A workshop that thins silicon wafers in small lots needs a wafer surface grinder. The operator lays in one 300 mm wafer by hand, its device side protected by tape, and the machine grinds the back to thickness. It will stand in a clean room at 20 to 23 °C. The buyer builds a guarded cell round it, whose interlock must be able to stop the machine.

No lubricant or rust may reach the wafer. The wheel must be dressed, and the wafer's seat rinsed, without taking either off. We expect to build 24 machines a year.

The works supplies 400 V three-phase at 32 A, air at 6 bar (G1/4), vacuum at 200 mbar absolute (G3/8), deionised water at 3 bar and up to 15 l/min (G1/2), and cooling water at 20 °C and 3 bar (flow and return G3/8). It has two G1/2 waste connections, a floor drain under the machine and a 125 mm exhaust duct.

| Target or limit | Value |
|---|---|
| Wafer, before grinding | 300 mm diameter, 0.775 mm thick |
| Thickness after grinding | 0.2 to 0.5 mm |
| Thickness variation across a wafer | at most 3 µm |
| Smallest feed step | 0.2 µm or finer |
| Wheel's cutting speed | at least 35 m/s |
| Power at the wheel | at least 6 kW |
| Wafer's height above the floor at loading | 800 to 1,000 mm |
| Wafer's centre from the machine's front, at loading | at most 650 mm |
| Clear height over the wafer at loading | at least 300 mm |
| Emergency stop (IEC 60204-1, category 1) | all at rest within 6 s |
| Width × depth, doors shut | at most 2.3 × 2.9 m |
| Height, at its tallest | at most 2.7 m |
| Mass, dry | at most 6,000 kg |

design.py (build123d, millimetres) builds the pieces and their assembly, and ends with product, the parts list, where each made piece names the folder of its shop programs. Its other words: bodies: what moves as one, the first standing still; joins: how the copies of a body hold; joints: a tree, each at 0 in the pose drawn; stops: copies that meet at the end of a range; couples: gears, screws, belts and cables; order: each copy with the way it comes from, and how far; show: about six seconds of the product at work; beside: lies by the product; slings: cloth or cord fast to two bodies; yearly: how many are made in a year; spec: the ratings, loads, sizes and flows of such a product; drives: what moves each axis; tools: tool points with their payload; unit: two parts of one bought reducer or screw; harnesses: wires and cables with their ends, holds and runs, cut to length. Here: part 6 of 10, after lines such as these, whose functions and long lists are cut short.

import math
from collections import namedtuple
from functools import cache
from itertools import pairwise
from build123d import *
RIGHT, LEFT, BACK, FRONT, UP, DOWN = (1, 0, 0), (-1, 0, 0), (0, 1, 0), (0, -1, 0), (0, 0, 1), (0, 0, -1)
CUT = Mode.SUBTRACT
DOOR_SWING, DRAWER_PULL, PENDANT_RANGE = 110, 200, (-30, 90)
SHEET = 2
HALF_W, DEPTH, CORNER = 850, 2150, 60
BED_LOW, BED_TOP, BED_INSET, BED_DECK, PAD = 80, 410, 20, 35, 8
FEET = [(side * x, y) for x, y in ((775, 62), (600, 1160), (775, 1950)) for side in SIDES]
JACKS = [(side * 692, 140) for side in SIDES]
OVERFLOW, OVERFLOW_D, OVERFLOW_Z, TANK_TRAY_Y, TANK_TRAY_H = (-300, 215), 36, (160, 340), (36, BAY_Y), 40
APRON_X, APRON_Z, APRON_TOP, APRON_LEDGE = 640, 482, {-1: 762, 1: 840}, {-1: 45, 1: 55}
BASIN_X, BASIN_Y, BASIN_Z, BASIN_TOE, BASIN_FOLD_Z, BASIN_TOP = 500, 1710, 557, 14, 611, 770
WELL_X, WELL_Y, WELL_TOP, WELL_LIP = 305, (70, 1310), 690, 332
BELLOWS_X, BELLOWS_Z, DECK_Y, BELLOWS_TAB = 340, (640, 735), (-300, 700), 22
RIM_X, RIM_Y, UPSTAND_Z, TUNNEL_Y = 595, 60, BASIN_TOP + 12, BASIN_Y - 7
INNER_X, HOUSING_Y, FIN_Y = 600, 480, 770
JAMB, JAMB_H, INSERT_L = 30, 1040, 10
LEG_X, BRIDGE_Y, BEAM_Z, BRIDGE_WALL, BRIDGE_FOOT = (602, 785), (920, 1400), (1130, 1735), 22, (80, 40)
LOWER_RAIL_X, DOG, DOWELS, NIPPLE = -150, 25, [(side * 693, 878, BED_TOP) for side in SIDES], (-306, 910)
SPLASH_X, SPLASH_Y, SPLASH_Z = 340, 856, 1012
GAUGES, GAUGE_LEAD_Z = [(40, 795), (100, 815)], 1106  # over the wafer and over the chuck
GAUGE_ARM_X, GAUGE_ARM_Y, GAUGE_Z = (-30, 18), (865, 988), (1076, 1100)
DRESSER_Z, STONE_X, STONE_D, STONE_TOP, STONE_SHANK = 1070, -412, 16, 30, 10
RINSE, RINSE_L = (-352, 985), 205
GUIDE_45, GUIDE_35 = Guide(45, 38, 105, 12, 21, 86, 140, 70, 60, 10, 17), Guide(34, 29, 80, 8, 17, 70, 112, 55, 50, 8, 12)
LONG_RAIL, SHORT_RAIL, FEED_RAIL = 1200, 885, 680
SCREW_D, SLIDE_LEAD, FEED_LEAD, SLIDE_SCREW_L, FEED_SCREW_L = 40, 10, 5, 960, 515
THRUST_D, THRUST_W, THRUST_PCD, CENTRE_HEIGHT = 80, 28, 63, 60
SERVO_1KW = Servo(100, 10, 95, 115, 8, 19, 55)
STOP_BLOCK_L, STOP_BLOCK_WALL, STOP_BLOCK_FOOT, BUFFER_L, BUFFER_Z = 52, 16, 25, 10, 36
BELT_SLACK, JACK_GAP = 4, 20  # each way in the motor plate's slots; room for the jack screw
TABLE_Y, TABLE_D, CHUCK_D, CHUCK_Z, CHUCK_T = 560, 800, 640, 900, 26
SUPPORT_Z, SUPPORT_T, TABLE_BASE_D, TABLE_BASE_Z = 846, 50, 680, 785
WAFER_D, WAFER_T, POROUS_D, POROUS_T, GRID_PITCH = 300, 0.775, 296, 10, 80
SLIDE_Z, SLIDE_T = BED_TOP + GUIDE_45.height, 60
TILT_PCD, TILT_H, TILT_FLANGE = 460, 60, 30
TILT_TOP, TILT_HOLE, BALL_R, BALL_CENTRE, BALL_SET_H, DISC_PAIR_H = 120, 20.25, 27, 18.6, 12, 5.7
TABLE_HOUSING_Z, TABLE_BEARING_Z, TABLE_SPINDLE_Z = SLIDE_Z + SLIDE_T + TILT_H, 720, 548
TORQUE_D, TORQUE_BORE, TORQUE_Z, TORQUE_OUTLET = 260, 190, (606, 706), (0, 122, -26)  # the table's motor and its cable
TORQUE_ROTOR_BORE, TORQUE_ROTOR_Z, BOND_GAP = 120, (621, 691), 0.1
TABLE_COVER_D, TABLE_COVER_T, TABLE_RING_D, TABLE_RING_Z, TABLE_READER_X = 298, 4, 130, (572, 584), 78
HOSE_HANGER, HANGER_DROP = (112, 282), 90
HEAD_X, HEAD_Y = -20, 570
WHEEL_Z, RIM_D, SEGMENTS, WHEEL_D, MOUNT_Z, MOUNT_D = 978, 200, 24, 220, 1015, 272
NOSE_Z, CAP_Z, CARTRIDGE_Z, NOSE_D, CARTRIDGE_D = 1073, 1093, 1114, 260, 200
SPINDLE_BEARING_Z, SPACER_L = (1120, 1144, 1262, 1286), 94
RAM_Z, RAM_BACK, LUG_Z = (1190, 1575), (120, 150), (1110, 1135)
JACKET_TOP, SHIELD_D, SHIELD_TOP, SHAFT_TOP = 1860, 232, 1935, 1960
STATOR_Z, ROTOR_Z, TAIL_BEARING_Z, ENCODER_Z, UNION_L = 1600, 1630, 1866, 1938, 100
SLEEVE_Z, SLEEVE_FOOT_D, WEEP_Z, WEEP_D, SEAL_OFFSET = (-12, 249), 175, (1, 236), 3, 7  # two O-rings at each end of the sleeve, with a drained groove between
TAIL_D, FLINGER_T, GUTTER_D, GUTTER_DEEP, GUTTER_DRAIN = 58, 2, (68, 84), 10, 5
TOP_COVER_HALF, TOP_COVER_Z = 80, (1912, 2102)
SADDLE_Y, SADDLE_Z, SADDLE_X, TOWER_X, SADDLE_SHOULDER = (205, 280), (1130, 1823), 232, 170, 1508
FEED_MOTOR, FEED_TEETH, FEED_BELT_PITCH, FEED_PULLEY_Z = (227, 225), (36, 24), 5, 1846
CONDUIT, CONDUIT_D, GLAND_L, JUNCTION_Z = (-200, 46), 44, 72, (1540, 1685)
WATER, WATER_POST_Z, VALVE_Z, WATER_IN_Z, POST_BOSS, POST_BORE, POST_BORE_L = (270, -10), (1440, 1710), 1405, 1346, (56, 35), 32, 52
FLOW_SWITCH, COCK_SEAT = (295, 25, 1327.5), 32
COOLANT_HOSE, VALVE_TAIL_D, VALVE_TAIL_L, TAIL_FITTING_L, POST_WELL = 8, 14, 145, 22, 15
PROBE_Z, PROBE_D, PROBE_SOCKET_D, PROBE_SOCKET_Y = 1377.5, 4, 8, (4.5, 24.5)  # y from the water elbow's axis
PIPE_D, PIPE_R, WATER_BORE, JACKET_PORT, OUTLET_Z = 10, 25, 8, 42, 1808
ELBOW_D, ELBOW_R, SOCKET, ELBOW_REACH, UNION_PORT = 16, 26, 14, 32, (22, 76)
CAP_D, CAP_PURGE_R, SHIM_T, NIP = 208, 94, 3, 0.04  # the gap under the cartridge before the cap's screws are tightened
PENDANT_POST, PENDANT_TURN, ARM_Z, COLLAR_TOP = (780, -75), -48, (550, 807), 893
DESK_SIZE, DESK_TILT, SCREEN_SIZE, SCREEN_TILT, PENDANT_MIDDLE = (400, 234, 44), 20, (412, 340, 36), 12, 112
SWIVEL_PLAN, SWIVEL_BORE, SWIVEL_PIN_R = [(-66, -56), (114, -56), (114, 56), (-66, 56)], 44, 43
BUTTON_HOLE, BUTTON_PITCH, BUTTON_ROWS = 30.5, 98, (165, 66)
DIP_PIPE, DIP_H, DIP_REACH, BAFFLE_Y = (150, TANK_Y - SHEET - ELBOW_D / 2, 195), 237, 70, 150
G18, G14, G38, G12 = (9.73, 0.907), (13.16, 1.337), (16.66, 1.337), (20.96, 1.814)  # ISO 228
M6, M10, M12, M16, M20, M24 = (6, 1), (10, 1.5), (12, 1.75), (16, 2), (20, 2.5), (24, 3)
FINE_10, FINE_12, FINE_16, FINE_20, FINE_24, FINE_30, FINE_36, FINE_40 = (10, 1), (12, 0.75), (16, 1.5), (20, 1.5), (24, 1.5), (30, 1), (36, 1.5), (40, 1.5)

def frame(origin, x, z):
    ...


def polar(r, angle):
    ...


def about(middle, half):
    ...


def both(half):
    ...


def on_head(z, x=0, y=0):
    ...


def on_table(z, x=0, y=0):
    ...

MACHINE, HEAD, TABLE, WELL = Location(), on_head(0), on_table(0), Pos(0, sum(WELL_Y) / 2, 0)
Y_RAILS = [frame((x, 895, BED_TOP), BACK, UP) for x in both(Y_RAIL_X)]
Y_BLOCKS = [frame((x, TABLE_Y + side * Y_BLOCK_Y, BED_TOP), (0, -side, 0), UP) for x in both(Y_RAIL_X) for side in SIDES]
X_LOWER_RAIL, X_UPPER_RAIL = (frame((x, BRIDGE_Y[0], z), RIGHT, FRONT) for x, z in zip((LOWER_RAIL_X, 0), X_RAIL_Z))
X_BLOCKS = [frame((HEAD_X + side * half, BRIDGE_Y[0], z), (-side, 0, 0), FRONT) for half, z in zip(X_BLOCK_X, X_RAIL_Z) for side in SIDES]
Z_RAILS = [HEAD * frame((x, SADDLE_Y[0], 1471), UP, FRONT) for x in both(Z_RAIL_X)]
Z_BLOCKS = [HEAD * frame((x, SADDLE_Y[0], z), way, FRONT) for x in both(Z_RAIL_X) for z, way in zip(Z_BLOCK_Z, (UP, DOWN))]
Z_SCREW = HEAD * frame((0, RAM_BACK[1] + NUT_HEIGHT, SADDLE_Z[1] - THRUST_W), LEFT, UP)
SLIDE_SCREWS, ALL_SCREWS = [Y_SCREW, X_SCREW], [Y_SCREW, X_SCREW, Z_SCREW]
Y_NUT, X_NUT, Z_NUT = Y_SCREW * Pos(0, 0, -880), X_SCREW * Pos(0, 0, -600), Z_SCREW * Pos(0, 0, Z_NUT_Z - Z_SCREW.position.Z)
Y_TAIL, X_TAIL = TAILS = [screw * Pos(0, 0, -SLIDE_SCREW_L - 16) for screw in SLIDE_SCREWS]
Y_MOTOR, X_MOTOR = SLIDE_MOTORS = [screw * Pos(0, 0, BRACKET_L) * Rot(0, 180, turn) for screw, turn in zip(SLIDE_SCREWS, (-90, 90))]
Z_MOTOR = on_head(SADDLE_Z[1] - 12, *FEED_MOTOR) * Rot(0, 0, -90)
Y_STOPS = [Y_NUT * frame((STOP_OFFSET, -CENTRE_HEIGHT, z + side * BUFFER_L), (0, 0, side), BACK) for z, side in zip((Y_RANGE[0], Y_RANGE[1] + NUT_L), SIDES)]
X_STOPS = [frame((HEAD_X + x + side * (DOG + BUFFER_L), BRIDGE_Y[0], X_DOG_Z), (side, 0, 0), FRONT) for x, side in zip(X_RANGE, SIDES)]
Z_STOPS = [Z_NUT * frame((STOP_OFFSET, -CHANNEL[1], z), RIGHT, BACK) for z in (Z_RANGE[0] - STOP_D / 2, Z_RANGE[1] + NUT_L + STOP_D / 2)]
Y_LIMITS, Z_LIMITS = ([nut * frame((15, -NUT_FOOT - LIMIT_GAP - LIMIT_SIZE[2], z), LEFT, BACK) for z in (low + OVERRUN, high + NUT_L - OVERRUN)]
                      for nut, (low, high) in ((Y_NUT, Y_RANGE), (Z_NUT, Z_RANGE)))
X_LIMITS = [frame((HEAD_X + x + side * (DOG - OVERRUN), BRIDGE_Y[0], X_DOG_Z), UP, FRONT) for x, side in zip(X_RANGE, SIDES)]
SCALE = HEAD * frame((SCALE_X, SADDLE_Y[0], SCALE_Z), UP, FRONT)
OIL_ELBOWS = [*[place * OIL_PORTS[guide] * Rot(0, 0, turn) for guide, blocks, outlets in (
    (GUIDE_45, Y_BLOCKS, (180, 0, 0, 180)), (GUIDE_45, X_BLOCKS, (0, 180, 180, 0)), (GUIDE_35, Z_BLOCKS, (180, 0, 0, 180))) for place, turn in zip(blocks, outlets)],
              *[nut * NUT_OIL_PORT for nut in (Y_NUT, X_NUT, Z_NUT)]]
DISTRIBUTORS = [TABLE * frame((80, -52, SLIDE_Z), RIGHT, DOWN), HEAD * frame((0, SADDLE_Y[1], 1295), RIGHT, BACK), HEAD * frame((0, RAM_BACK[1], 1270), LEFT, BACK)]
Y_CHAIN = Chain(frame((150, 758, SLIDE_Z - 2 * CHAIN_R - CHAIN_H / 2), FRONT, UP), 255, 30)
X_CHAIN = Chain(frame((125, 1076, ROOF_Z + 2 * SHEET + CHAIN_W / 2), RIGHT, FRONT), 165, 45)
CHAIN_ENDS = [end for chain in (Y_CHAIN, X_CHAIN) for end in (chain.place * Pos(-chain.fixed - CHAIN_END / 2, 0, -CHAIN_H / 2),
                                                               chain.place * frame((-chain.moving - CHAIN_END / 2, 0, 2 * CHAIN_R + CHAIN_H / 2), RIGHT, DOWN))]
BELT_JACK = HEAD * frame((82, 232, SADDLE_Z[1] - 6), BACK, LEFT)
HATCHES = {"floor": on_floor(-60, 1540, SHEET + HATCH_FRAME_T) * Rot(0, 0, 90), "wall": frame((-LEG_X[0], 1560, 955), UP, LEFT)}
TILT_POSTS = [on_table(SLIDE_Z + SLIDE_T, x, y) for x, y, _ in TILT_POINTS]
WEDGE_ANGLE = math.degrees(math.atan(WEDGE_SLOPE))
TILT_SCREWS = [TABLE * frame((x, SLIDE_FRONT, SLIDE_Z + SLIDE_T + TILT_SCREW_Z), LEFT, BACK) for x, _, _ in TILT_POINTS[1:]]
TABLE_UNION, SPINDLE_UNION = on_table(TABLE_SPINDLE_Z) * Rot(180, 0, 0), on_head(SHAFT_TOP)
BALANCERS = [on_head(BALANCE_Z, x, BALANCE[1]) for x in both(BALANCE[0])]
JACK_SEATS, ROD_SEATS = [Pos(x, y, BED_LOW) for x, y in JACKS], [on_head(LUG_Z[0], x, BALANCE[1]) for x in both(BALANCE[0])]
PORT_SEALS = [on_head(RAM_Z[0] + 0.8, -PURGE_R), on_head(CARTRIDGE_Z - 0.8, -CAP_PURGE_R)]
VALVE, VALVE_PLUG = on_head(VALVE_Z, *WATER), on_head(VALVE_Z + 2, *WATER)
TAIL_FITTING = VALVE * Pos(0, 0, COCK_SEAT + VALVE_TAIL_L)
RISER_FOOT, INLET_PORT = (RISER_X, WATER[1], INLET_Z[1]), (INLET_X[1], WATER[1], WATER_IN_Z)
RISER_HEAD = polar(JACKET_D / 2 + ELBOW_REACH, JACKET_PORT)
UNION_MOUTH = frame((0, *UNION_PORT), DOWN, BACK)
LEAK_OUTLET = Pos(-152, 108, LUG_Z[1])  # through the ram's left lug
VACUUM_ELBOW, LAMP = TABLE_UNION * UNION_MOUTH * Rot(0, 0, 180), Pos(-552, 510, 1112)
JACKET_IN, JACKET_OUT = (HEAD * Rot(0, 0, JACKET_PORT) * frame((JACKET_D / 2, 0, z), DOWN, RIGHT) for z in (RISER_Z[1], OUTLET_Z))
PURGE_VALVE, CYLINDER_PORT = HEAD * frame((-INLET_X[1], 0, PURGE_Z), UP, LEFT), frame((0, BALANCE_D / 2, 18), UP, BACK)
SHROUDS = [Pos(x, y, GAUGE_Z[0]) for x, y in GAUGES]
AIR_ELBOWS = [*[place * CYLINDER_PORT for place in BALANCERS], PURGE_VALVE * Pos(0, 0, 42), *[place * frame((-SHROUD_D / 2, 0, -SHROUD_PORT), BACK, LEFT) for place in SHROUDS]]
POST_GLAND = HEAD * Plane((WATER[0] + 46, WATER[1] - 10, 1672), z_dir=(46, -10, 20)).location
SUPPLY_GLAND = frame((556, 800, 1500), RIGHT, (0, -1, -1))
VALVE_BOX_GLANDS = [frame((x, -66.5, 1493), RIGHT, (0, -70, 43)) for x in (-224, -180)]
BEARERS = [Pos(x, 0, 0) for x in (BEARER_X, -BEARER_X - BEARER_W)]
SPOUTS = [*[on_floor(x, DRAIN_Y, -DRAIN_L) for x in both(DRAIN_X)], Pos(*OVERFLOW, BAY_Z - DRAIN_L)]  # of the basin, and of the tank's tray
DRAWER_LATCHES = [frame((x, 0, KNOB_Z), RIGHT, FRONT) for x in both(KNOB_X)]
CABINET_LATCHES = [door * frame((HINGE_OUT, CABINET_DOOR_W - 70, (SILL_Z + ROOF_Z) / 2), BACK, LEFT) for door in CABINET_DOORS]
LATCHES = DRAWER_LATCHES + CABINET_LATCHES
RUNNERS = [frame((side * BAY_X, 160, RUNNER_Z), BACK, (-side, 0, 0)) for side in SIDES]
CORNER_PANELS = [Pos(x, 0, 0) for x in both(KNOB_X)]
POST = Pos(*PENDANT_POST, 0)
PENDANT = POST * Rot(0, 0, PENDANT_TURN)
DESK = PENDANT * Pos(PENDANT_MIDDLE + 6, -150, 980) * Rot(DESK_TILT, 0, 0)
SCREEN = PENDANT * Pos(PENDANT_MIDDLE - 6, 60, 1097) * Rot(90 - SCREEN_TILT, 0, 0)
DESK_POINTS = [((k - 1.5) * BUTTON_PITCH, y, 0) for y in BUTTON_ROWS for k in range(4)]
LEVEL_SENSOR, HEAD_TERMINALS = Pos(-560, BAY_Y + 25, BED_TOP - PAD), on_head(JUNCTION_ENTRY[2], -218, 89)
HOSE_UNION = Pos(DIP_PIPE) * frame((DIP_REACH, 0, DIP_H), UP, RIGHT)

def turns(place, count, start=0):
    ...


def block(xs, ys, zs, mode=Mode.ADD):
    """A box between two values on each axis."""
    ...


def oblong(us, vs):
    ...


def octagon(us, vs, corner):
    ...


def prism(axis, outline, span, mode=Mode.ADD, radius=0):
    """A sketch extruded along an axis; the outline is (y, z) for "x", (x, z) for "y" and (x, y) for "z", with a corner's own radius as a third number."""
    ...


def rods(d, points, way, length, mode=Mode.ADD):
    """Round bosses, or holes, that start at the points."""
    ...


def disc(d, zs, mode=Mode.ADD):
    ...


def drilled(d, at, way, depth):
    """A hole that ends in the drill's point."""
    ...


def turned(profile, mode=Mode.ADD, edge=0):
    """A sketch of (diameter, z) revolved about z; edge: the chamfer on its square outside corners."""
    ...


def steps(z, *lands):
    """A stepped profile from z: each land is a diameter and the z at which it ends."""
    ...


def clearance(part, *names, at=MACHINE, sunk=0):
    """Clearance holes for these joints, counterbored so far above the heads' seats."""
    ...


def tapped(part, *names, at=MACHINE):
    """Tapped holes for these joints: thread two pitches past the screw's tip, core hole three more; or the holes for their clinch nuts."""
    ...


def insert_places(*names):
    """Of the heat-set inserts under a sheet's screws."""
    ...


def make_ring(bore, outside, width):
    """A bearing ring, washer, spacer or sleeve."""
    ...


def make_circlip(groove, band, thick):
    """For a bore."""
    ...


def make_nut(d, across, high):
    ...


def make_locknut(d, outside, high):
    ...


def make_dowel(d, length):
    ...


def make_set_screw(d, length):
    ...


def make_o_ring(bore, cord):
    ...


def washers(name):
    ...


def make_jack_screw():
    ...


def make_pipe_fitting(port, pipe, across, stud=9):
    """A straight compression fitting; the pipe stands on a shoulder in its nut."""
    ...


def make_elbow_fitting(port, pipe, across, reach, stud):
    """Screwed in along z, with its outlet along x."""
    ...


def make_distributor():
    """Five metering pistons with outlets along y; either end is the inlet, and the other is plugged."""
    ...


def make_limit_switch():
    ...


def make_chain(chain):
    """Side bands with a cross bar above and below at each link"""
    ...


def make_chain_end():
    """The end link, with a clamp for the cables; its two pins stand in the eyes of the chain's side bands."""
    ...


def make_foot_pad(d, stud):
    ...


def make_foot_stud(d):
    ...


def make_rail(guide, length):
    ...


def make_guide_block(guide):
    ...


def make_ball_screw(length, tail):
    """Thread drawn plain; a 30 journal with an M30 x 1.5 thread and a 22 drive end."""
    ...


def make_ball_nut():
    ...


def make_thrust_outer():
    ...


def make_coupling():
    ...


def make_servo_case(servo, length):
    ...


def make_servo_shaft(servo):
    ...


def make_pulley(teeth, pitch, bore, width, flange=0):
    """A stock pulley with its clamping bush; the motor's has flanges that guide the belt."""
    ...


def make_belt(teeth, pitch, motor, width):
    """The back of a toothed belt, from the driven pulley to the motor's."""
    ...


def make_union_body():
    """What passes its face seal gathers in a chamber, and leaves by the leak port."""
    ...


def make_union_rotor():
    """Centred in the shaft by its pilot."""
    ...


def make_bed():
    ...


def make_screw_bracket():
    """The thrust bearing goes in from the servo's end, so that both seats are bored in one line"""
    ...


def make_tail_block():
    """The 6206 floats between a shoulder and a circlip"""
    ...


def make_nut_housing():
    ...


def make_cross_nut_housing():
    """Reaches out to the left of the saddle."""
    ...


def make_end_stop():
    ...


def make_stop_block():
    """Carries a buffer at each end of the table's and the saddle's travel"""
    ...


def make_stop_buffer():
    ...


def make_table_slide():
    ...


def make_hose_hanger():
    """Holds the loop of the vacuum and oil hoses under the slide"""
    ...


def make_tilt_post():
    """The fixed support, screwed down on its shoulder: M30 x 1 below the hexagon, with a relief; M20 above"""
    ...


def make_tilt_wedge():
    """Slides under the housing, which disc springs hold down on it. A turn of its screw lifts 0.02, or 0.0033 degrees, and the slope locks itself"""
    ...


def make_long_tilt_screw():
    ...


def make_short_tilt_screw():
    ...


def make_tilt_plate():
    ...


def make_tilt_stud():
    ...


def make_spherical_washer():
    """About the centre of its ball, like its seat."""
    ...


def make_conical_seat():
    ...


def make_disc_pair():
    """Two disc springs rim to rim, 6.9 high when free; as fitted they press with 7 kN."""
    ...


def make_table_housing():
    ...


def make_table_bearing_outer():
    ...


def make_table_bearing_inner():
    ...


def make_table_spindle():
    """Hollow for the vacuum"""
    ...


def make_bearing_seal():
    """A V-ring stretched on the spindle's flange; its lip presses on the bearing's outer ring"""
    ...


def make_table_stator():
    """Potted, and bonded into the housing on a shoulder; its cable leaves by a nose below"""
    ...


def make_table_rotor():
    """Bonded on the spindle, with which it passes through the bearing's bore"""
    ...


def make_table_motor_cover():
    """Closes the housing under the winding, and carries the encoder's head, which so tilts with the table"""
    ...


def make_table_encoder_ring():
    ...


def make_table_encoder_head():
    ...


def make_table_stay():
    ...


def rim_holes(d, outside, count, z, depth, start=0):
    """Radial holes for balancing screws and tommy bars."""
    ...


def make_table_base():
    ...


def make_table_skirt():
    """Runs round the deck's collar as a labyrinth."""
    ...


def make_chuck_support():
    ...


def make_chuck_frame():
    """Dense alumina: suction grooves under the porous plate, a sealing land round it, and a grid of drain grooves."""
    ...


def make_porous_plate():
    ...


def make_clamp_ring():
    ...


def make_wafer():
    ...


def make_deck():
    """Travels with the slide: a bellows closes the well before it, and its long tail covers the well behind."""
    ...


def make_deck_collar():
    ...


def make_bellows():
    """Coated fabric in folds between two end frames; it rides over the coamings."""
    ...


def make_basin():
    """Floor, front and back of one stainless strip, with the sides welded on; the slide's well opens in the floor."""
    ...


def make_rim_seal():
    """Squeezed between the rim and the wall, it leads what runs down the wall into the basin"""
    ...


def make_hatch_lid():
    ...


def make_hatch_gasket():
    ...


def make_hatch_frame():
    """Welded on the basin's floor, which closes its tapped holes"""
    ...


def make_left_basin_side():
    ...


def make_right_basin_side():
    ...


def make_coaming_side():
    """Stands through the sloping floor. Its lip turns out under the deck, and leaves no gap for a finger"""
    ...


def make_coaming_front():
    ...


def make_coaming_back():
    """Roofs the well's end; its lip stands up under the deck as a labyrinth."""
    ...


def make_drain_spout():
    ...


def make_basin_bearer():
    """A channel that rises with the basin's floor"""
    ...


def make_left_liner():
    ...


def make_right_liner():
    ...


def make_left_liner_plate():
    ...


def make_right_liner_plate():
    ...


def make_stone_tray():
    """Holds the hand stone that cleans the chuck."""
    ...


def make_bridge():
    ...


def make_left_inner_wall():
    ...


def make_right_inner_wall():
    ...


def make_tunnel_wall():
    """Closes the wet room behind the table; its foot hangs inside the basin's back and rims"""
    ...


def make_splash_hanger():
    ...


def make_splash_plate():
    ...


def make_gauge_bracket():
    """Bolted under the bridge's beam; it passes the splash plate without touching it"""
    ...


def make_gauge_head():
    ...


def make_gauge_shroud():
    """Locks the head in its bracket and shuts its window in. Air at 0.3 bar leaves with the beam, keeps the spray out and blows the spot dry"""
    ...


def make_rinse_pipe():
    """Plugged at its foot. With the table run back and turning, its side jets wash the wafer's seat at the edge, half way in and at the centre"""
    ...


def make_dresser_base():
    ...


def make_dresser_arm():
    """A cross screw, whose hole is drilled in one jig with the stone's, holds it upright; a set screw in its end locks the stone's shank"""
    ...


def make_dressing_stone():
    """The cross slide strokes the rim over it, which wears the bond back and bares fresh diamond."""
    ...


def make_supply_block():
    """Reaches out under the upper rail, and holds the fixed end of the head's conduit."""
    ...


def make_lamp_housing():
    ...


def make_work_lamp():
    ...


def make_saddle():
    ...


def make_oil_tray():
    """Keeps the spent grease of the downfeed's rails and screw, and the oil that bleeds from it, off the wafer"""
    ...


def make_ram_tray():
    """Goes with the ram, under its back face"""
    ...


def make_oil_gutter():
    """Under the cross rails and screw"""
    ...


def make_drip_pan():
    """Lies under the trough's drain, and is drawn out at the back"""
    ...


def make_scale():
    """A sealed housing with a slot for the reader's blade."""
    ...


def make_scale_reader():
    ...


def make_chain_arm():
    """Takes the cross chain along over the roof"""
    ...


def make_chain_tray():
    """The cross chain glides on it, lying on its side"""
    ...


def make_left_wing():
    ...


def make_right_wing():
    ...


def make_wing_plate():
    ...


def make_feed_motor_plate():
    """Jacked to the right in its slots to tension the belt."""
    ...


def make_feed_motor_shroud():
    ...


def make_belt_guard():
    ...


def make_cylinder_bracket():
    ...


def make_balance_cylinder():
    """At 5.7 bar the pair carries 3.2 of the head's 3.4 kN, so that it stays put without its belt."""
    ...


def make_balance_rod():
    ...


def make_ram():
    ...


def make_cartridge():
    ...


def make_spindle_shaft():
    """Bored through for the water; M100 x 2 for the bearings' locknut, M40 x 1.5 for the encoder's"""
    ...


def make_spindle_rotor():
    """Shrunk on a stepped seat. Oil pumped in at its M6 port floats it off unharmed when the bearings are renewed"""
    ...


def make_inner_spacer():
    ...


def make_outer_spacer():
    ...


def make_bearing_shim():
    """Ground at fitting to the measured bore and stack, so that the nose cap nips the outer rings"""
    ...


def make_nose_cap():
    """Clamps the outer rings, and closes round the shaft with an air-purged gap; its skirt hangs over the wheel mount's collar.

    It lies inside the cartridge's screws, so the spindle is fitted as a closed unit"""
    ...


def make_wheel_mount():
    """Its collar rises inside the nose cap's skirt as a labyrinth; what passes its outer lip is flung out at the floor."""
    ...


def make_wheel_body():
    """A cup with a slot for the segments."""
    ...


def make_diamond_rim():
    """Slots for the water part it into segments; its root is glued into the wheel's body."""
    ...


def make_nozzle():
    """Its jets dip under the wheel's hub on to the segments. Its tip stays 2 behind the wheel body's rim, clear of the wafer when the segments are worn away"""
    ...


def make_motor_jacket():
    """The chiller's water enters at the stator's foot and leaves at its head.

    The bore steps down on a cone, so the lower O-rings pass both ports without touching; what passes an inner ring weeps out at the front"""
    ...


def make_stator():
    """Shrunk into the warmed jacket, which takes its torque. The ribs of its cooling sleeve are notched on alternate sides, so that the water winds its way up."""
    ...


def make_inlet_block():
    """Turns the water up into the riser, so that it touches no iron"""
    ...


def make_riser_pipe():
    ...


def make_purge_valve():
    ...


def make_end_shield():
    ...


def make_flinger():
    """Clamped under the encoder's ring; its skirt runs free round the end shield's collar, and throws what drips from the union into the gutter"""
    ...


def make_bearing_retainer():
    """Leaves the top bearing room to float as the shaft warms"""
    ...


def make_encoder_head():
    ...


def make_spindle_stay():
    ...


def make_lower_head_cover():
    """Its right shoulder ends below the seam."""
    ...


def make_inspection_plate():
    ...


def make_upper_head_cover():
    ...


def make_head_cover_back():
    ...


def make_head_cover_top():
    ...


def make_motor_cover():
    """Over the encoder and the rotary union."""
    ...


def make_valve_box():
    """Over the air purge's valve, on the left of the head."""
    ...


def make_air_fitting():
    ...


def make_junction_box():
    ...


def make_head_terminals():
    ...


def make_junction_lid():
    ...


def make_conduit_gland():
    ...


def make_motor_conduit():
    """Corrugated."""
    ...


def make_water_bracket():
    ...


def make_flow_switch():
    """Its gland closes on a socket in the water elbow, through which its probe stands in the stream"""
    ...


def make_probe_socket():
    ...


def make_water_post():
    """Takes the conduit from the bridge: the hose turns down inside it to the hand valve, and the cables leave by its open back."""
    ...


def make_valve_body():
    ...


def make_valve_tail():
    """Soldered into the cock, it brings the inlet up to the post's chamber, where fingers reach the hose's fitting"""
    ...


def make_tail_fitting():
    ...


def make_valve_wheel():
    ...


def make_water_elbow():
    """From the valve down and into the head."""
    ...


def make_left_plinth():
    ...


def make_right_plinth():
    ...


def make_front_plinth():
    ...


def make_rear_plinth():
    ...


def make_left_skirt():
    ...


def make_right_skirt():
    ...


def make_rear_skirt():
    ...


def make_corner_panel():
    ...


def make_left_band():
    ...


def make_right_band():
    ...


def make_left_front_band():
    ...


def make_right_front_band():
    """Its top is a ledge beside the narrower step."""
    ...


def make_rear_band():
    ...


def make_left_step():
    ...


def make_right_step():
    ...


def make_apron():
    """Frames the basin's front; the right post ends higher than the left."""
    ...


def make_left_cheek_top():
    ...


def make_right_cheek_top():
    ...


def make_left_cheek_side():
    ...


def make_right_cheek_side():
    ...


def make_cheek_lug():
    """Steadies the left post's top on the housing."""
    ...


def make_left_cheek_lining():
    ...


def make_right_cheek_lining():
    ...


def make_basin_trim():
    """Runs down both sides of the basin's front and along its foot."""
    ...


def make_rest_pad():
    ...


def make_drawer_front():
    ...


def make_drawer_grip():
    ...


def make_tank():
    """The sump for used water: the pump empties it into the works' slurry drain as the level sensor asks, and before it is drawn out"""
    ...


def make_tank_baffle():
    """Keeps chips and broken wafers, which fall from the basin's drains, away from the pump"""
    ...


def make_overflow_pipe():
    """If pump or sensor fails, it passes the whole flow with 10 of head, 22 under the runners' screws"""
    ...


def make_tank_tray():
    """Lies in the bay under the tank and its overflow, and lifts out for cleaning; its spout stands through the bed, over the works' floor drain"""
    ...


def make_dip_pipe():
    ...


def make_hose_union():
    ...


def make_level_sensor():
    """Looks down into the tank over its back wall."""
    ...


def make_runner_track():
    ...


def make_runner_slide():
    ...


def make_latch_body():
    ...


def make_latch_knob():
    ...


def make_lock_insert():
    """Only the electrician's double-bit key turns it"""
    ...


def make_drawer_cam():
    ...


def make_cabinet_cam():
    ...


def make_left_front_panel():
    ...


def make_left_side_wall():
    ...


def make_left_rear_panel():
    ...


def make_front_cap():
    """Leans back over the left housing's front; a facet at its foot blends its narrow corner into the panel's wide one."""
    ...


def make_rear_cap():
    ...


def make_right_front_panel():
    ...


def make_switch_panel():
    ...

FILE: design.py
def make_swivel_collar():
    high = COLLAR_TOP - ARM_Z[1]
    with BuildPart() as part:
        turned([*steps(0, (110, high - 16), (104, high - 13), (110, high)), *steps(high, (66, high - 50), (61, 0))])
        rim_holes(8, 110, 3, high - 7, 24)  # M8 for the friction screws
        rods(6, [(*polar(SWIVEL_PIN_R, 90), high)], DOWN, 12, CUT)
        clearance(part, "collar", at=POST * Pos(0, 0, ARM_Z[1]), sunk=20)
        rim_holes(10, 110, 3, high - 7, 7, 60)
        tapped(part, "keepers", at=POST * Pos(0, 0, ARM_Z[1]))
    return part.part


def make_swivel_bush():
    with BuildPart() as part:
        turned([(60, -50), *steps(-50, (66.08, 0), (74, 2)), (60, 2)])
        clearance(part, "keepers", at=POST * Pos(0, 0, COLLAR_TOP))
    return part.part


def make_swivel_head():
    """Its slanted top carries the console; the groove below ends the swing on the collar's pin."""
    seat = COLLAR_TOP + 2
    at = PENDANT * Pos(0, 0, seat)
    first = 90 - PENDANT_TURN - PENDANT_RANGE[1]
    with BuildPart() as part:
        prism("z", SWIVEL_PLAN, (0, 120), radius=22)
        split(bisect_by=Plane(at.inverse() * DESK).offset(-DESK_SIZE[2] - 4), keep=Keep.BOTTOM)
        disc(59.9, (-70, 0))
        turned(oblong((54, 60), about(-9, 2.75)), CUT)  # for the keeper screws
        disc(SWIVEL_BORE, (-70, 120), CUT)
        with BuildSketch():
            SlotArc(Edge.make_circle(SWIVEL_PIN_R, start_angle=first, end_angle=first + PENDANT_RANGE[1] - PENDANT_RANGE[0]), 6.1)
        extrude(amount=8, mode=CUT)
        tapped(part, "desk plate", at=at)
    return part.part


def make_console_plate():
    wide, deep, high = DESK_SIZE
    with BuildPart() as part:
        prism("z", oblong(both(wide / 2), (0, deep)), (-high - 4, -high), radius=14)
        rods(48, [(-PENDANT_MIDDLE - 6, 143, -high)], DOWN, 4, CUT)
        clearance(part, "desk plate", "desk", at=DESK)
    return part.part


def make_console():
    wide, deep, high = DESK_SIZE
    with BuildPart() as part:
        prism("z", oblong(both(wide / 2), (0, deep)), (-high, 0), radius=14)
        fillet(part.edges().group_by(Axis.Z)[-1], 4)
        prism("z", octagon(both(wide / 2 - 5), (5, deep - 5), 28), (-high, -5), CUT, 10)
        rods(BUTTON_HOLE, DESK_POINTS, DOWN, 5, CUT)
        rods(20, [(-6, deep, -26)], FRONT, 5, CUT)
        clearance(part, "neck", at=DESK)
        tapped(part, "desk", at=DESK)
    return part.part


def on_pendant(place, y, z):
    return tuple((PENDANT.inverse() * place * Pos(0, y, z)).position)[1:]


def neck_outline():
    heel = on_pendant(SCREEN, 0, -SCREEN_SIZE[2])
    return [on_pendant(DESK, DESK_SIZE[1], -6), on_pendant(DESK, DESK_SIZE[1], -44), (heel[0] + 14, 1030), heel, on_pendant(SCREEN, 0, -10)]


def make_screen_neck():
    """Between the console's back and the screen's lower edge."""
    with BuildPart() as part:
        prism("x", neck_outline(), about(PENDANT_MIDDLE, 125))
        drilled(18, (PENDANT_MIDDLE, *on_pendant(DESK, DESK_SIZE[1], -26)), (0, *polar(1, DESK_TILT)), 18)  # cable way
        rods(14, [(PENDANT_MIDDLE, on_pendant(SCREEN, 0, -26)[0], 1040)], UP, 60, CUT)
        tapped(part, "neck", "bezel", at=PENDANT)
    return part.part


def make_screen_bezel():
    wide, high, deep = SCREEN_SIZE
    with BuildPart() as part:
        prism("z", oblong(both(wide / 2), (0, high)), (-deep, 0), radius=14)
        fillet(part.edges().group_by(Axis.Z)[-1], 4)
        prism("z", oblong(both(180), about(high / 2, 146)), (-deep, 0), CUT, 4)
        prism("z", oblong(both(192), (10, high - 10)), (-deep, -4), CUT, 8)
        rods(16, [(6, 0, -24)], BACK, 10, CUT)
        clearance(part, "bezel", at=SCREEN)
        tapped(part, "screen back", at=SCREEN)
    return part.part


def make_display_case():
    _, high, deep = SCREEN_SIZE
    with BuildPart() as part:
        prism("z", oblong(both(191.9), (10.1, high - 10.1)), (-14, -4), radius=9)
        block(both(150), about(high / 2, 110), (-deep, -14))
        block(both(169), about(high / 2, 135), (-6, -4), CUT)
    return part.part


def make_display_glass():
    with BuildPart() as part:
        block(both(169), both(135), (0, 1.5))
    return part.part


def make_screen_back():
    wide, high, deep = SCREEN_SIZE
    with BuildPart() as part:
        prism("z", oblong(both(wide / 2), (0, high)), (-deep - SHEET, -deep), radius=14)
        clearance(part, "screen back", at=SCREEN)
    return part.part


if __name__ == "__main__":
    assembly = Compound(children=[
        # bed
        MACHINE * make_bed(),  # Bed-1
        *[Pos(x, y, 0) * make_foot_pad(112, 24) for x, y in FEET],  # Foot pad
        *[Pos(x, y, 0) * make_foot_stud(24) for x, y in FEET],  # Foot stud
        *[Pos(x, y, BED_LOW - 21.5) * make_nut(24, 36, 21.5) for x, y in FEET],  # Foot nut
        *[Pos(x, y, 0) * make_foot_pad(48, 16) for x, y in JACKS],  # Jack pad
        *[Pos(x, y, 0) * make_foot_stud(16) for x, y in JACKS],  # Jack stud
        *[place * Pos(0, 0, -14.8) * make_nut(16, 24, 14.8) for place in JACK_SEATS + ROD_SEATS],  # Nut M16
        MACHINE * make_drip_pan(),  # Drip pan-1
        # guides and screws of the three slides
        *[place * make_rail(GUIDE_45, LONG_RAIL) for place in [*Y_RAILS, X_UPPER_RAIL]],  # Long rail
        X_LOWER_RAIL * make_rail(GUIDE_45, SHORT_RAIL),  # Short rail-1
        *[place * make_guide_block(GUIDE_45) for place in Y_BLOCKS + X_BLOCKS],  # Guide block
        *[place * make_rail(GUIDE_35, FEED_RAIL) for place in Z_RAILS],  # Feed rail
        *[place * make_guide_block(GUIDE_35) for place in Z_BLOCKS],  # Feed block
        *[place * make_ball_screw(SLIDE_SCREW_L, 20) for place in SLIDE_SCREWS],  # Slide screw
        *[place * make_ball_nut() for place in (Y_NUT, X_NUT)],  # Slide nut
        Z_SCREW * make_ball_screw(FEED_SCREW_L, 0),  # Feed screw-1
        Z_NUT * make_ball_nut(),  # Feed nut-1
        *[place * make_nut_housing() for place in (Y_NUT, Z_NUT)],  # Nut housing
        X_NUT * make_cross_nut_housing(),  # Cross nut housing-1
        *[place * make_screw_bracket() for place in SLIDE_SCREWS],  # Screw bracket
        *[place * make_thrust_outer() for place in ALL_SCREWS],  # Thrust bearing outer
        *[place * make_ring(30, 47, THRUST_W) for place in ALL_SCREWS],  # Thrust bearing inner
        *[screw * Pos(0, 0, THRUST_W) * make_locknut(30, 45, 20) for screw in ALL_SCREWS],  # Screw locknut
        *[place * make_tail_block() for place in TAILS],  # Tail block
        *[place * make_ring(40.8, 62, 16) for place in TAILS],  # Tail bearing outer
        *[place * make_ring(30, 40.2, 16) for place in TAILS],  # Tail bearing inner
        *[tail * Pos(0, 0, -2.5) * make_circlip(65, 5.5, 2) for tail in TAILS],  # Tail circlip
        *[screw * Pos(0, 0, 58) * make_coupling() for screw in SLIDE_SCREWS],  # Coupling
        *[place * make_servo_case(SERVO_1KW, 150) for place in SLIDE_MOTORS],  # Slide motor case
        *[place * make_servo_shaft(SERVO_1KW) for place in SLIDE_MOTORS],  # Slide motor shaft
        *[place * make_end_stop() for place in Z_STOPS],  # End stop
        *[place * make_stop_block() for place in Y_STOPS + X_STOPS],  # Stop block
        *[place * frame((0, 0, BUFFER_Z), UP, LEFT) * make_stop_buffer() for place in Y_STOPS + X_STOPS],  # Stop buffer
        *[place * make_limit_switch() for place in Y_LIMITS + X_LIMITS + Z_LIMITS],  # Travel sensor
        *[place * make_elbow_fitting(M6, 4, 10, 10, 6) for place in OIL_ELBOWS],  # Oil elbow
        *[place * make_distributor() for place in DISTRIBUTORS],  # Oil distributor
        Y_CHAIN.place * make_chain(Y_CHAIN),  # Table energy chain-1
        X_CHAIN.place * make_chain(X_CHAIN),  # Cross energy chain-1
        *[place * make_chain_end() for place in CHAIN_ENDS],  # Chain clamp
        BELT_JACK * Pos(0, 0, JACK_GAP - 4) * make_jack_screw(),  # Tension screw-1
        BELT_JACK * make_nut(6, 10, 3.2),  # Tension nut-1
        # table slide and table
        on_table(SLIDE_Z) * make_table_slide(),  # Table slide-1
        TILT_POSTS[0] * make_tilt_post(),  # Tilt post-1
        *[place * make_tilt_stud() for place in TILT_POSTS[1:]],  # Tilt stud
        *[place * make_tilt_wedge() for place in TILT_POSTS[1:]],  # Tilt wedge
        TILT_SCREWS[0] * make_long_tilt_screw(),  # Long tilt screw-1
        TILT_SCREWS[1] * make_short_tilt_screw(),  # Short tilt screw-1
        *[place * make_tilt_plate() for place in TILT_SCREWS],  # Tilt plate
        *[post * Pos(0, 0, TILT_H + BALL_CENTRE) * Rot(WEDGE_ANGLE * bool(k), 0, 0) * make_conical_seat() for k, post in enumerate(TILT_POSTS)],  # Conical seat
        *[post * Pos(0, 0, TILT_H + BALL_CENTRE) * make_spherical_washer() for post in TILT_POSTS],  # Spherical washer
        *[post * Pos(0, 0, TILT_H + TILT_FLANGE) * make_disc_pair() for post in TILT_POSTS],  # Disc spring pair
        *[post * Pos(0, 0, TILT_H + TILT_FLANGE + DISC_PAIR_H) * make_nut(20, 30, 18) for post in TILT_POSTS],  # Tilt nut
        on_table(TABLE_HOUSING_Z) * make_table_housing(),  # Table housing-1
        on_table(TABLE_BEARING_Z) * make_table_bearing_outer(),  # Table bearing outer-1
        on_table(TABLE_BEARING_Z) * make_table_bearing_inner(),  # Table bearing inner-1
        on_table(TABLE_SPINDLE_Z) * make_table_spindle(),  # Table spindle-1
        on_table(TORQUE_Z[0]) * make_table_stator(),  # Table stator-1
        on_table(TORQUE_ROTOR_Z[0]) * make_table_rotor(),  # Table rotor-1
        on_table(TABLE_HOUSING_Z) * make_table_motor_cover(),  # Table motor cover-1
        on_table(TABLE_RING_Z[0]) * make_table_encoder_ring(),  # Table encoder ring-1
        on_table(TABLE_HOUSING_Z - TABLE_COVER_T) * make_table_encoder_head(),  # Table encoder head-1
        on_table(TABLE_BEARING_Z + 40) * make_bearing_seal(),  # Table seal-1
        TABLE_UNION * make_union_rotor(),  # Union rotor-1
        TABLE_UNION * make_union_body(),  # Union body-1
        TABLE_UNION * make_table_stay(),  # Table stay-1
        on_table(SLIDE_Z, *HOSE_HANGER) * make_hose_hanger(),  # Hose hanger-1
        VACUUM_ELBOW * make_elbow_fitting(G14, 10, 19, 18, 9),  # Vacuum elbow-1
        on_table(TABLE_BASE_Z) * make_table_base(),  # Table base-1
        on_table(TABLE_BASE_Z) * make_table_skirt(),  # Table skirt-1
        on_table(SUPPORT_Z) * make_chuck_support(),  # Chuck support-1
        *[on_table(z + 6.8) * make_o_ring(20, 3) for z in (TABLE_BASE_Z, SUPPORT_Z)],  # Vacuum seal
        on_table(CHUCK_Z - CHUCK_T - 1.2) * make_o_ring(140, 3),  # Chuck seal-1
        on_table(CHUCK_Z - CHUCK_T) * make_chuck_frame(),  # Chuck frame-1
        on_table(CHUCK_Z - POROUS_T) * make_porous_plate(),  # Porous plate-1
        on_table(CHUCK_Z - CHUCK_T) * make_clamp_ring(),  # Clamp ring-1
        on_table(CHUCK_Z) * make_wafer(),  # Wafer-1
        on_table(BELLOWS_Z[1]) * make_deck(),  # Deck-1
        on_table(BELLOWS_Z[1]) * make_deck_collar(),  # Deck collar-1
        Pos(0, WELL_Y[0], 0) * make_bellows(),  # Bellows-1
        # basin
        MACHINE * make_basin(),  # Basin-1
        MACHINE * make_left_basin_side(),  # Left basin side-1
        MACHINE * make_right_basin_side(),  # Right basin side-1
        *[place * make_coaming_side() for place in turns(WELL, 2)],  # Coaming side
        MACHINE * make_coaming_front(),  # Coaming front-1
        MACHINE * make_coaming_back(),  # Coaming back-1
        *[place * make_rim_seal() for place in turns(Pos(0, (RIM_Y + BASIN_Y) / 2, 0), 2, 180)],  # Rim seal

        HATCHES["floor"] * make_hatch_frame(),  # Hatch frame-1
        *[place * make_hatch_gasket() for place in HATCHES.values()],  # Hatch gasket
        *[place * make_hatch_lid() for place in HATCHES.values()],  # Hatch lid
                *[place * make_basin_bearer() for place in BEARERS],  # Basin bearer
        MACHINE * make_left_liner(),  # Left liner-1
        MACHINE * make_right_liner(),  # Right liner-1
        MACHINE * make_left_liner_plate(),  # Left liner plate-1
        MACHINE * make_right_liner_plate(),  # Right liner plate-1
        MACHINE * make_stone_tray(),  # Stone tray-1
        # bridge
        MACHINE * make_bridge(),  # Bridge-1
        *[Pos(x, y, z - 22) * make_dowel(16, 60) for x, y, z in DOWELS],  # Bridge dowel
        MACHINE * make_left_inner_wall(),  # Left inner wall-1
        MACHINE * make_right_inner_wall(),  # Right inner wall-1
        MACHINE * make_tunnel_wall(),  # Tunnel wall-1
        *[Pos(x, 0, 0) * make_splash_hanger() for x in both(SPLASH_X - 15)],  # Splash hanger
        MACHINE * make_splash_plate(),  # Splash plate-1
        MACHINE * make_gauge_bracket(),  # Gauge bracket-1
        MACHINE * make_oil_gutter(),  # Oil gutter-1
        HEAD * make_oil_tray(),  # Oil tray-1
        HEAD * make_ram_tray(),  # Ram tray-1
        *[Pos(x, y, GAUGE_Z[1]) * make_gauge_head() for x, y in GAUGES],  # Gauge head
        *[place * make_gauge_shroud() for place in SHROUDS],  # Gauge shroud
        Pos(*RINSE, BEAM_Z[0]) * make_rinse_pipe(),  # Rinse pipe-1
        frame((*RINSE, BEAM_Z[0] - RINSE_L), RIGHT, DOWN) * make_set_screw(6, 6),  # Set screw M6x6-1
        frame((*RINSE, BEAM_Z[0]), BACK, DOWN) * make_pipe_fitting(FINE_16, 12, 22, 40),  # Rinse fitting-1
        MACHINE * make_dresser_base(),  # Dresser base-1
        frame((24 - INNER_X, HEAD_Y, DRESSER_Z), UP, RIGHT) * make_dresser_arm(),  # Dresser arm-1
        Pos(STONE_X, HEAD_Y, DRESSER_Z) * make_dressing_stone(),  # Dressing stone-1
        frame((STONE_X + (STONE_SHANK - 0.04) / 2 + 6, HEAD_Y, DRESSER_Z), UP, RIGHT) * make_set_screw(6, 6),  # Set screw M6x6-2
        MACHINE * make_supply_block(),  # Supply block-1
        MACHINE * make_lamp_housing(),  # Lamp housing-1
        LAMP * make_work_lamp(),  # Work lamp-1
        # saddle
        HEAD * make_saddle(),  # Saddle-1
        HEAD * make_left_wing(),  # Left wing-1
        HEAD * make_right_wing(),  # Right wing-1
        HEAD * make_wing_plate(),  # Wing plate-1
        HEAD * make_chain_arm(),  # Chain arm-1
        MACHINE * make_chain_tray(),  # Chain tray-1
        SCALE * make_scale(),  # Glass scale-1
        Z_NUT * make_scale_reader(),  # Scale reader-1
        *washers("z motor plate"),  # Washer M8
        HEAD * make_feed_motor_plate(),  # Feed motor plate-1
        HEAD * make_feed_motor_shroud(),  # Feed motor shroud-1
        Z_MOTOR * make_servo_case(SERVO_1KW, 195),  # Feed motor case-1
        Z_MOTOR * make_servo_shaft(SERVO_1KW),  # Feed motor shaft-1
        on_head(FEED_PULLEY_Z, 0, SADDLE_Y[0]) * make_pulley(FEED_TEETH[0], FEED_BELT_PITCH, 22, 28),  # Feed screw pulley-1
        on_head(FEED_PULLEY_Z, *FEED_MOTOR) * make_pulley(FEED_TEETH[1], FEED_BELT_PITCH, SERVO_1KW.shaft, 28, 1),  # Feed motor pulley-1
        on_head(FEED_PULLEY_Z + 1.5, 0, SADDLE_Y[0]) * make_belt(FEED_TEETH, FEED_BELT_PITCH, (FEED_MOTOR[0], FEED_MOTOR[1] - SADDLE_Y[0]), 25),  # Feed belt-1
        HEAD * make_belt_guard(),  # Belt guard-1
        *[place * make_cylinder_bracket() for place in BALANCERS],  # Cylinder bracket
        *[place * make_balance_cylinder() for place in BALANCERS],  # Balance cylinder
        *[place * make_balance_rod() for place in BALANCERS],  # Balance rod
        # ram and spindle
        HEAD * make_ram(),  # Ram-1
        on_head(CARTRIDGE_Z) * make_cartridge(),  # Cartridge-1
        on_head(NOSE_Z) * make_spindle_shaft(),  # Spindle shaft-1
        *[on_head(z) * make_ring(118.6, 150, 24) for z in SPINDLE_BEARING_Z],  # Spindle bearing outer
        *[on_head(z) * make_ring(100, 118, 24) for z in SPINDLE_BEARING_Z],  # Spindle bearing inner
        on_head(SPINDLE_BEARING_Z[2] - SPACER_L) * make_inner_spacer(),  # Inner spacer-1
        on_head(SPINDLE_BEARING_Z[2] - SPACER_L) * make_outer_spacer(),  # Outer spacer-1
        on_head(SPINDLE_BEARING_Z[3] + 24) * make_locknut(100, 118, 20),  # Spindle locknut-1
        on_head(CAP_Z) * make_nose_cap(),  # Nose cap-1
        on_head(SPINDLE_BEARING_Z[0] - SHIM_T) * make_bearing_shim(),  # Bearing shim-1
        on_head(RAM_Z[1]) * make_motor_jacket(),  # Motor jacket-1
        on_head(STATOR_Z) * make_stator(),  # Spindle stator-1
        on_head(ROTOR_Z) * make_spindle_rotor(),  # Spindle rotor-1
        on_head(JACKET_TOP) * make_end_shield(),  # End shield-1
        on_head(TAIL_BEARING_Z) * make_ring(71.8, 95, 18),  # Top bearing outer-1
        on_head(TAIL_BEARING_Z) * make_ring(60, 71.2, 18),  # Top bearing inner-1
        on_head(JACKET_TOP - 10) * make_bearing_retainer(),  # Bearing retainer-1
        on_head(ENCODER_Z) * make_ring(40, 80, 12),  # Encoder ring-1
        on_head(SHIELD_TOP) * make_encoder_head(),  # Encoder head-1
        SPINDLE_UNION * make_spindle_stay(),  # Spindle stay-1
        on_head(MOUNT_Z) * make_wheel_mount(),  # Wheel mount-1
        on_head(MOUNT_Z) * make_wheel_body(),  # Wheel body-1
        on_head(WHEEL_Z) * make_diamond_rim(),  # Diamond rim-1
        on_head(MOUNT_Z - 6) * make_nozzle(),  # Nozzle-1
        on_head(ENCODER_Z + 12) * make_locknut(40, 58, 9),  # Encoder locknut-1
        # water and air in the head
        HEAD * make_inlet_block(),  # Inlet block-1
        HEAD * frame(INLET_PORT, UP, RIGHT) * make_pipe_fitting(G38, ELBOW_D, 27),  # Inlet fitting-1
        *[place * make_pipe_fitting(G14, PIPE_D, 19) for place in (HEAD * Pos(RISER_FOOT), SPINDLE_UNION * UNION_MOUTH)],  # Pipe fitting
        JACKET_IN * make_elbow_fitting(G14, PIPE_D, 19, ELBOW_REACH, 9),  # Pipe elbow-1
        JACKET_OUT * make_elbow_fitting(G14, COOLANT_HOSE, 17, 16, 9),  # Return elbow-1
        HEAD * frame(Vector(RISER_FOOT) + (0, 0, SOCKET), Vector(RISER_HEAD) - RISER_FOOT[:2], UP) * make_riser_pipe(),  # Riser pipe-1
        on_head(ENCODER_Z - FLINGER_T) * make_flinger(),  # Flinger-1
        SPINDLE_UNION * make_union_rotor(),  # Union rotor-2
        SPINDLE_UNION * make_union_body(),  # Union body-2
        *[on_head(STATOR_Z + z) * make_o_ring(170, 3) for z in about(WEEP_Z[0], SEAL_OFFSET)],  # Lower stator seal
        *[on_head(STATOR_Z + z) * make_o_ring(175, 3) for z in about(WEEP_Z[1], SEAL_OFFSET)],  # Stator seal
        on_head(NOSE_Z - 11.2) * make_o_ring(20, 3),  # Nose seal-1
        PURGE_VALVE * make_purge_valve(),  # Purge valve-1
        *[place * make_elbow_fitting(G18, 6, 14, 14, 7) for place in AIR_ELBOWS],  # Air elbow
        *[place * make_o_ring(9, 2) for place in PORT_SEALS],  # Port seal
        HEAD * frame((0.5 - CAP_D / 2, 0, CAP_Z + 10), UP, LEFT) * make_set_screw(6, 6),  # Set screw M6x6-3
        # head covers and fittings
        HEAD * make_lower_head_cover(),  # Lower head cover-1
        HEAD * make_inspection_plate(),  # Inspection plate-1
        HEAD * make_upper_head_cover(),  # Upper head cover-1
        HEAD * make_head_cover_back(),  # Head cover back-1
        HEAD * make_head_cover_top(),  # Head cover top-1
        on_head(TOP_COVER_Z[0]) * make_motor_cover(),  # Motor cover-1
        HEAD * make_valve_box(),  # Valve box-1
        *[HEAD * place * make_air_fitting() for place in [*VALVE_BOX_GLANDS, LEAK_OUTLET]],  # Air fitting
        HEAD * make_junction_box(),  # Junction box-1
        HEAD_TERMINALS * make_head_terminals(),  # Head terminals-1
        HEAD * make_junction_lid(),  # Junction lid-1
        *[place * make_conduit_gland() for place in (on_head(JUNCTION_Z[1], *CONDUIT), POST_GLAND, SUPPLY_GLAND)],  # Conduit gland
        on_head(JUNCTION_Z[1] + 20, *CONDUIT) * make_motor_conduit(),  # Motor conduit-1
        HEAD * make_water_bracket(),  # Water bracket-1
        HEAD * Pos(FLOW_SWITCH) * make_flow_switch(),  # Flow switch-1
        on_head(WATER_POST_Z[0], *WATER) * make_water_post(),  # Water post-1
        VALVE * make_valve_body(),  # Valve body-1
        VALVE * Pos(0, 0, COCK_SEAT) * make_valve_tail(),  # Valve tail-1
        TAIL_FITTING * make_tail_fitting(),  # Tail fitting-1
        VALVE_PLUG * make_valve_wheel(),  # Valve wheel-1
        VALVE * Pos(0, 0, -8) * make_water_elbow(),  # Water elbow-1
        HEAD * frame((WATER[0], WATER[1] + PROBE_SOCKET_Y[0], PROBE_Z), RIGHT, BACK) * make_probe_socket(),  # Probe socket-1
        # base covers
        MACHINE * make_left_plinth(),  # Left plinth-1
        MACHINE * make_right_plinth(),  # Right plinth-1
        MACHINE * make_front_plinth(),  # Front plinth-1
        Pos(0, DEPTH, 0) * Rot(0, 0, 180) * make_rear_plinth(),  # Rear plinth-1
        MACHINE * make_left_skirt(),  # Left skirt-1
        MACHINE * make_right_skirt(),  # Right skirt-1
        MACHINE * make_rear_skirt(),  # Rear skirt-1
        *[place * make_corner_panel() for place in CORNER_PANELS],  # Corner panel
        MACHINE * make_left_band(),  # Left band-1
        MACHINE * make_right_band(),  # Right band-1
        MACHINE * make_rear_band(),  # Rear band-1
        MACHINE * make_left_front_band(),  # Left front band-1
        MACHINE * make_right_front_band(),  # Right front band-1
        MACHINE * make_left_step(),  # Left step-1
        MACHINE * make_right_step(),  # Right step-1
        MACHINE * make_apron(),  # Apron-1
        MACHINE * make_left_cheek_top(),  # Left cheek top-1
        MACHINE * make_right_cheek_top(),  # Right cheek top-1
        MACHINE * make_left_cheek_side(),  # Left cheek side-1
        MACHINE * make_right_cheek_side(),  # Right cheek side-1
        MACHINE * make_cheek_lug(),  # Cheek lug-1
        MACHINE * make_left_cheek_lining(),  # Left cheek lining-1
        MACHINE * make_right_cheek_lining(),  # Right cheek lining-1
                MACHINE * make_basin_trim(),  # Basin trim-1
        Pos(558, 32, APRON_TOP[1]) * make_rest_pad(),  # Rest pad-1
        # tank drawer and latches
        MACHINE * make_drawer_front(),  # Drawer front-1
        MACHINE * make_drawer_grip(),  # Drawer grip-1
        MACHINE * make_tank(),  # Tank-1
        MACHINE * make_tank_baffle(),  # Tank baffle-1
        Pos(DIP_PIPE) * make_dip_pipe(),  # Dip pipe-1
        Pos(*OVERFLOW, OVERFLOW_Z[0]) * make_overflow_pipe(),  # Overflow pipe-1
        MACHINE * make_tank_tray(),  # Tank tray-1
                *[place * make_drain_spout() for place in SPOUTS],  # Drain spout
        HOSE_UNION * make_hose_union(),  # Hose union-1
        LEVEL_SENSOR * make_level_sensor(),  # Level sensor-1
        *[place * make_runner_track() for place in RUNNERS],  # Runner track
        *[place * make_runner_slide() for place in RUNNERS],  # Runner slide
        *[place * make_latch_body() for place in LATCHES],  # Latch body
        *[place * make_latch_knob() for place in DRAWER_LATCHES],  # Latch knob
        *[place * make_lock_insert() for place in CABINET_LATCHES],  # Lock insert
        *[latch * Rot(0, 0, 180 * k) * make_drawer_cam() for k, latch in enumerate(DRAWER_LATCHES)],  # Drawer cam
        *[place * make_cabinet_cam() for place in CABINET_LATCHES],  # Cabinet cam
        *[latch * Pos(0, 0, -SHEET - 6) * make_nut(30, 36, 6) for latch in LATCHES],  # Latch nut
        # housings and doors
        MACHINE * make_left_front_panel(),  # Left front panel-1
        MACHINE * make_left_side_wall(),  # Left side wall-1
        MACHINE * make_left_rear_panel(),  # Left rear panel-1
        MACHINE * make_front_cap(),  # Front cap-1
        MACHINE * make_rear_cap(),  # Rear cap-1
        *[place * make_ring(5, 6, -INSERT_L) for place in insert_places("front cap", "rear cap")],  # Cap insert
        MACHINE * make_right_front_panel(),  # Right front panel-1
        MACHINE * make_switch_panel(),  # Switch panel-1
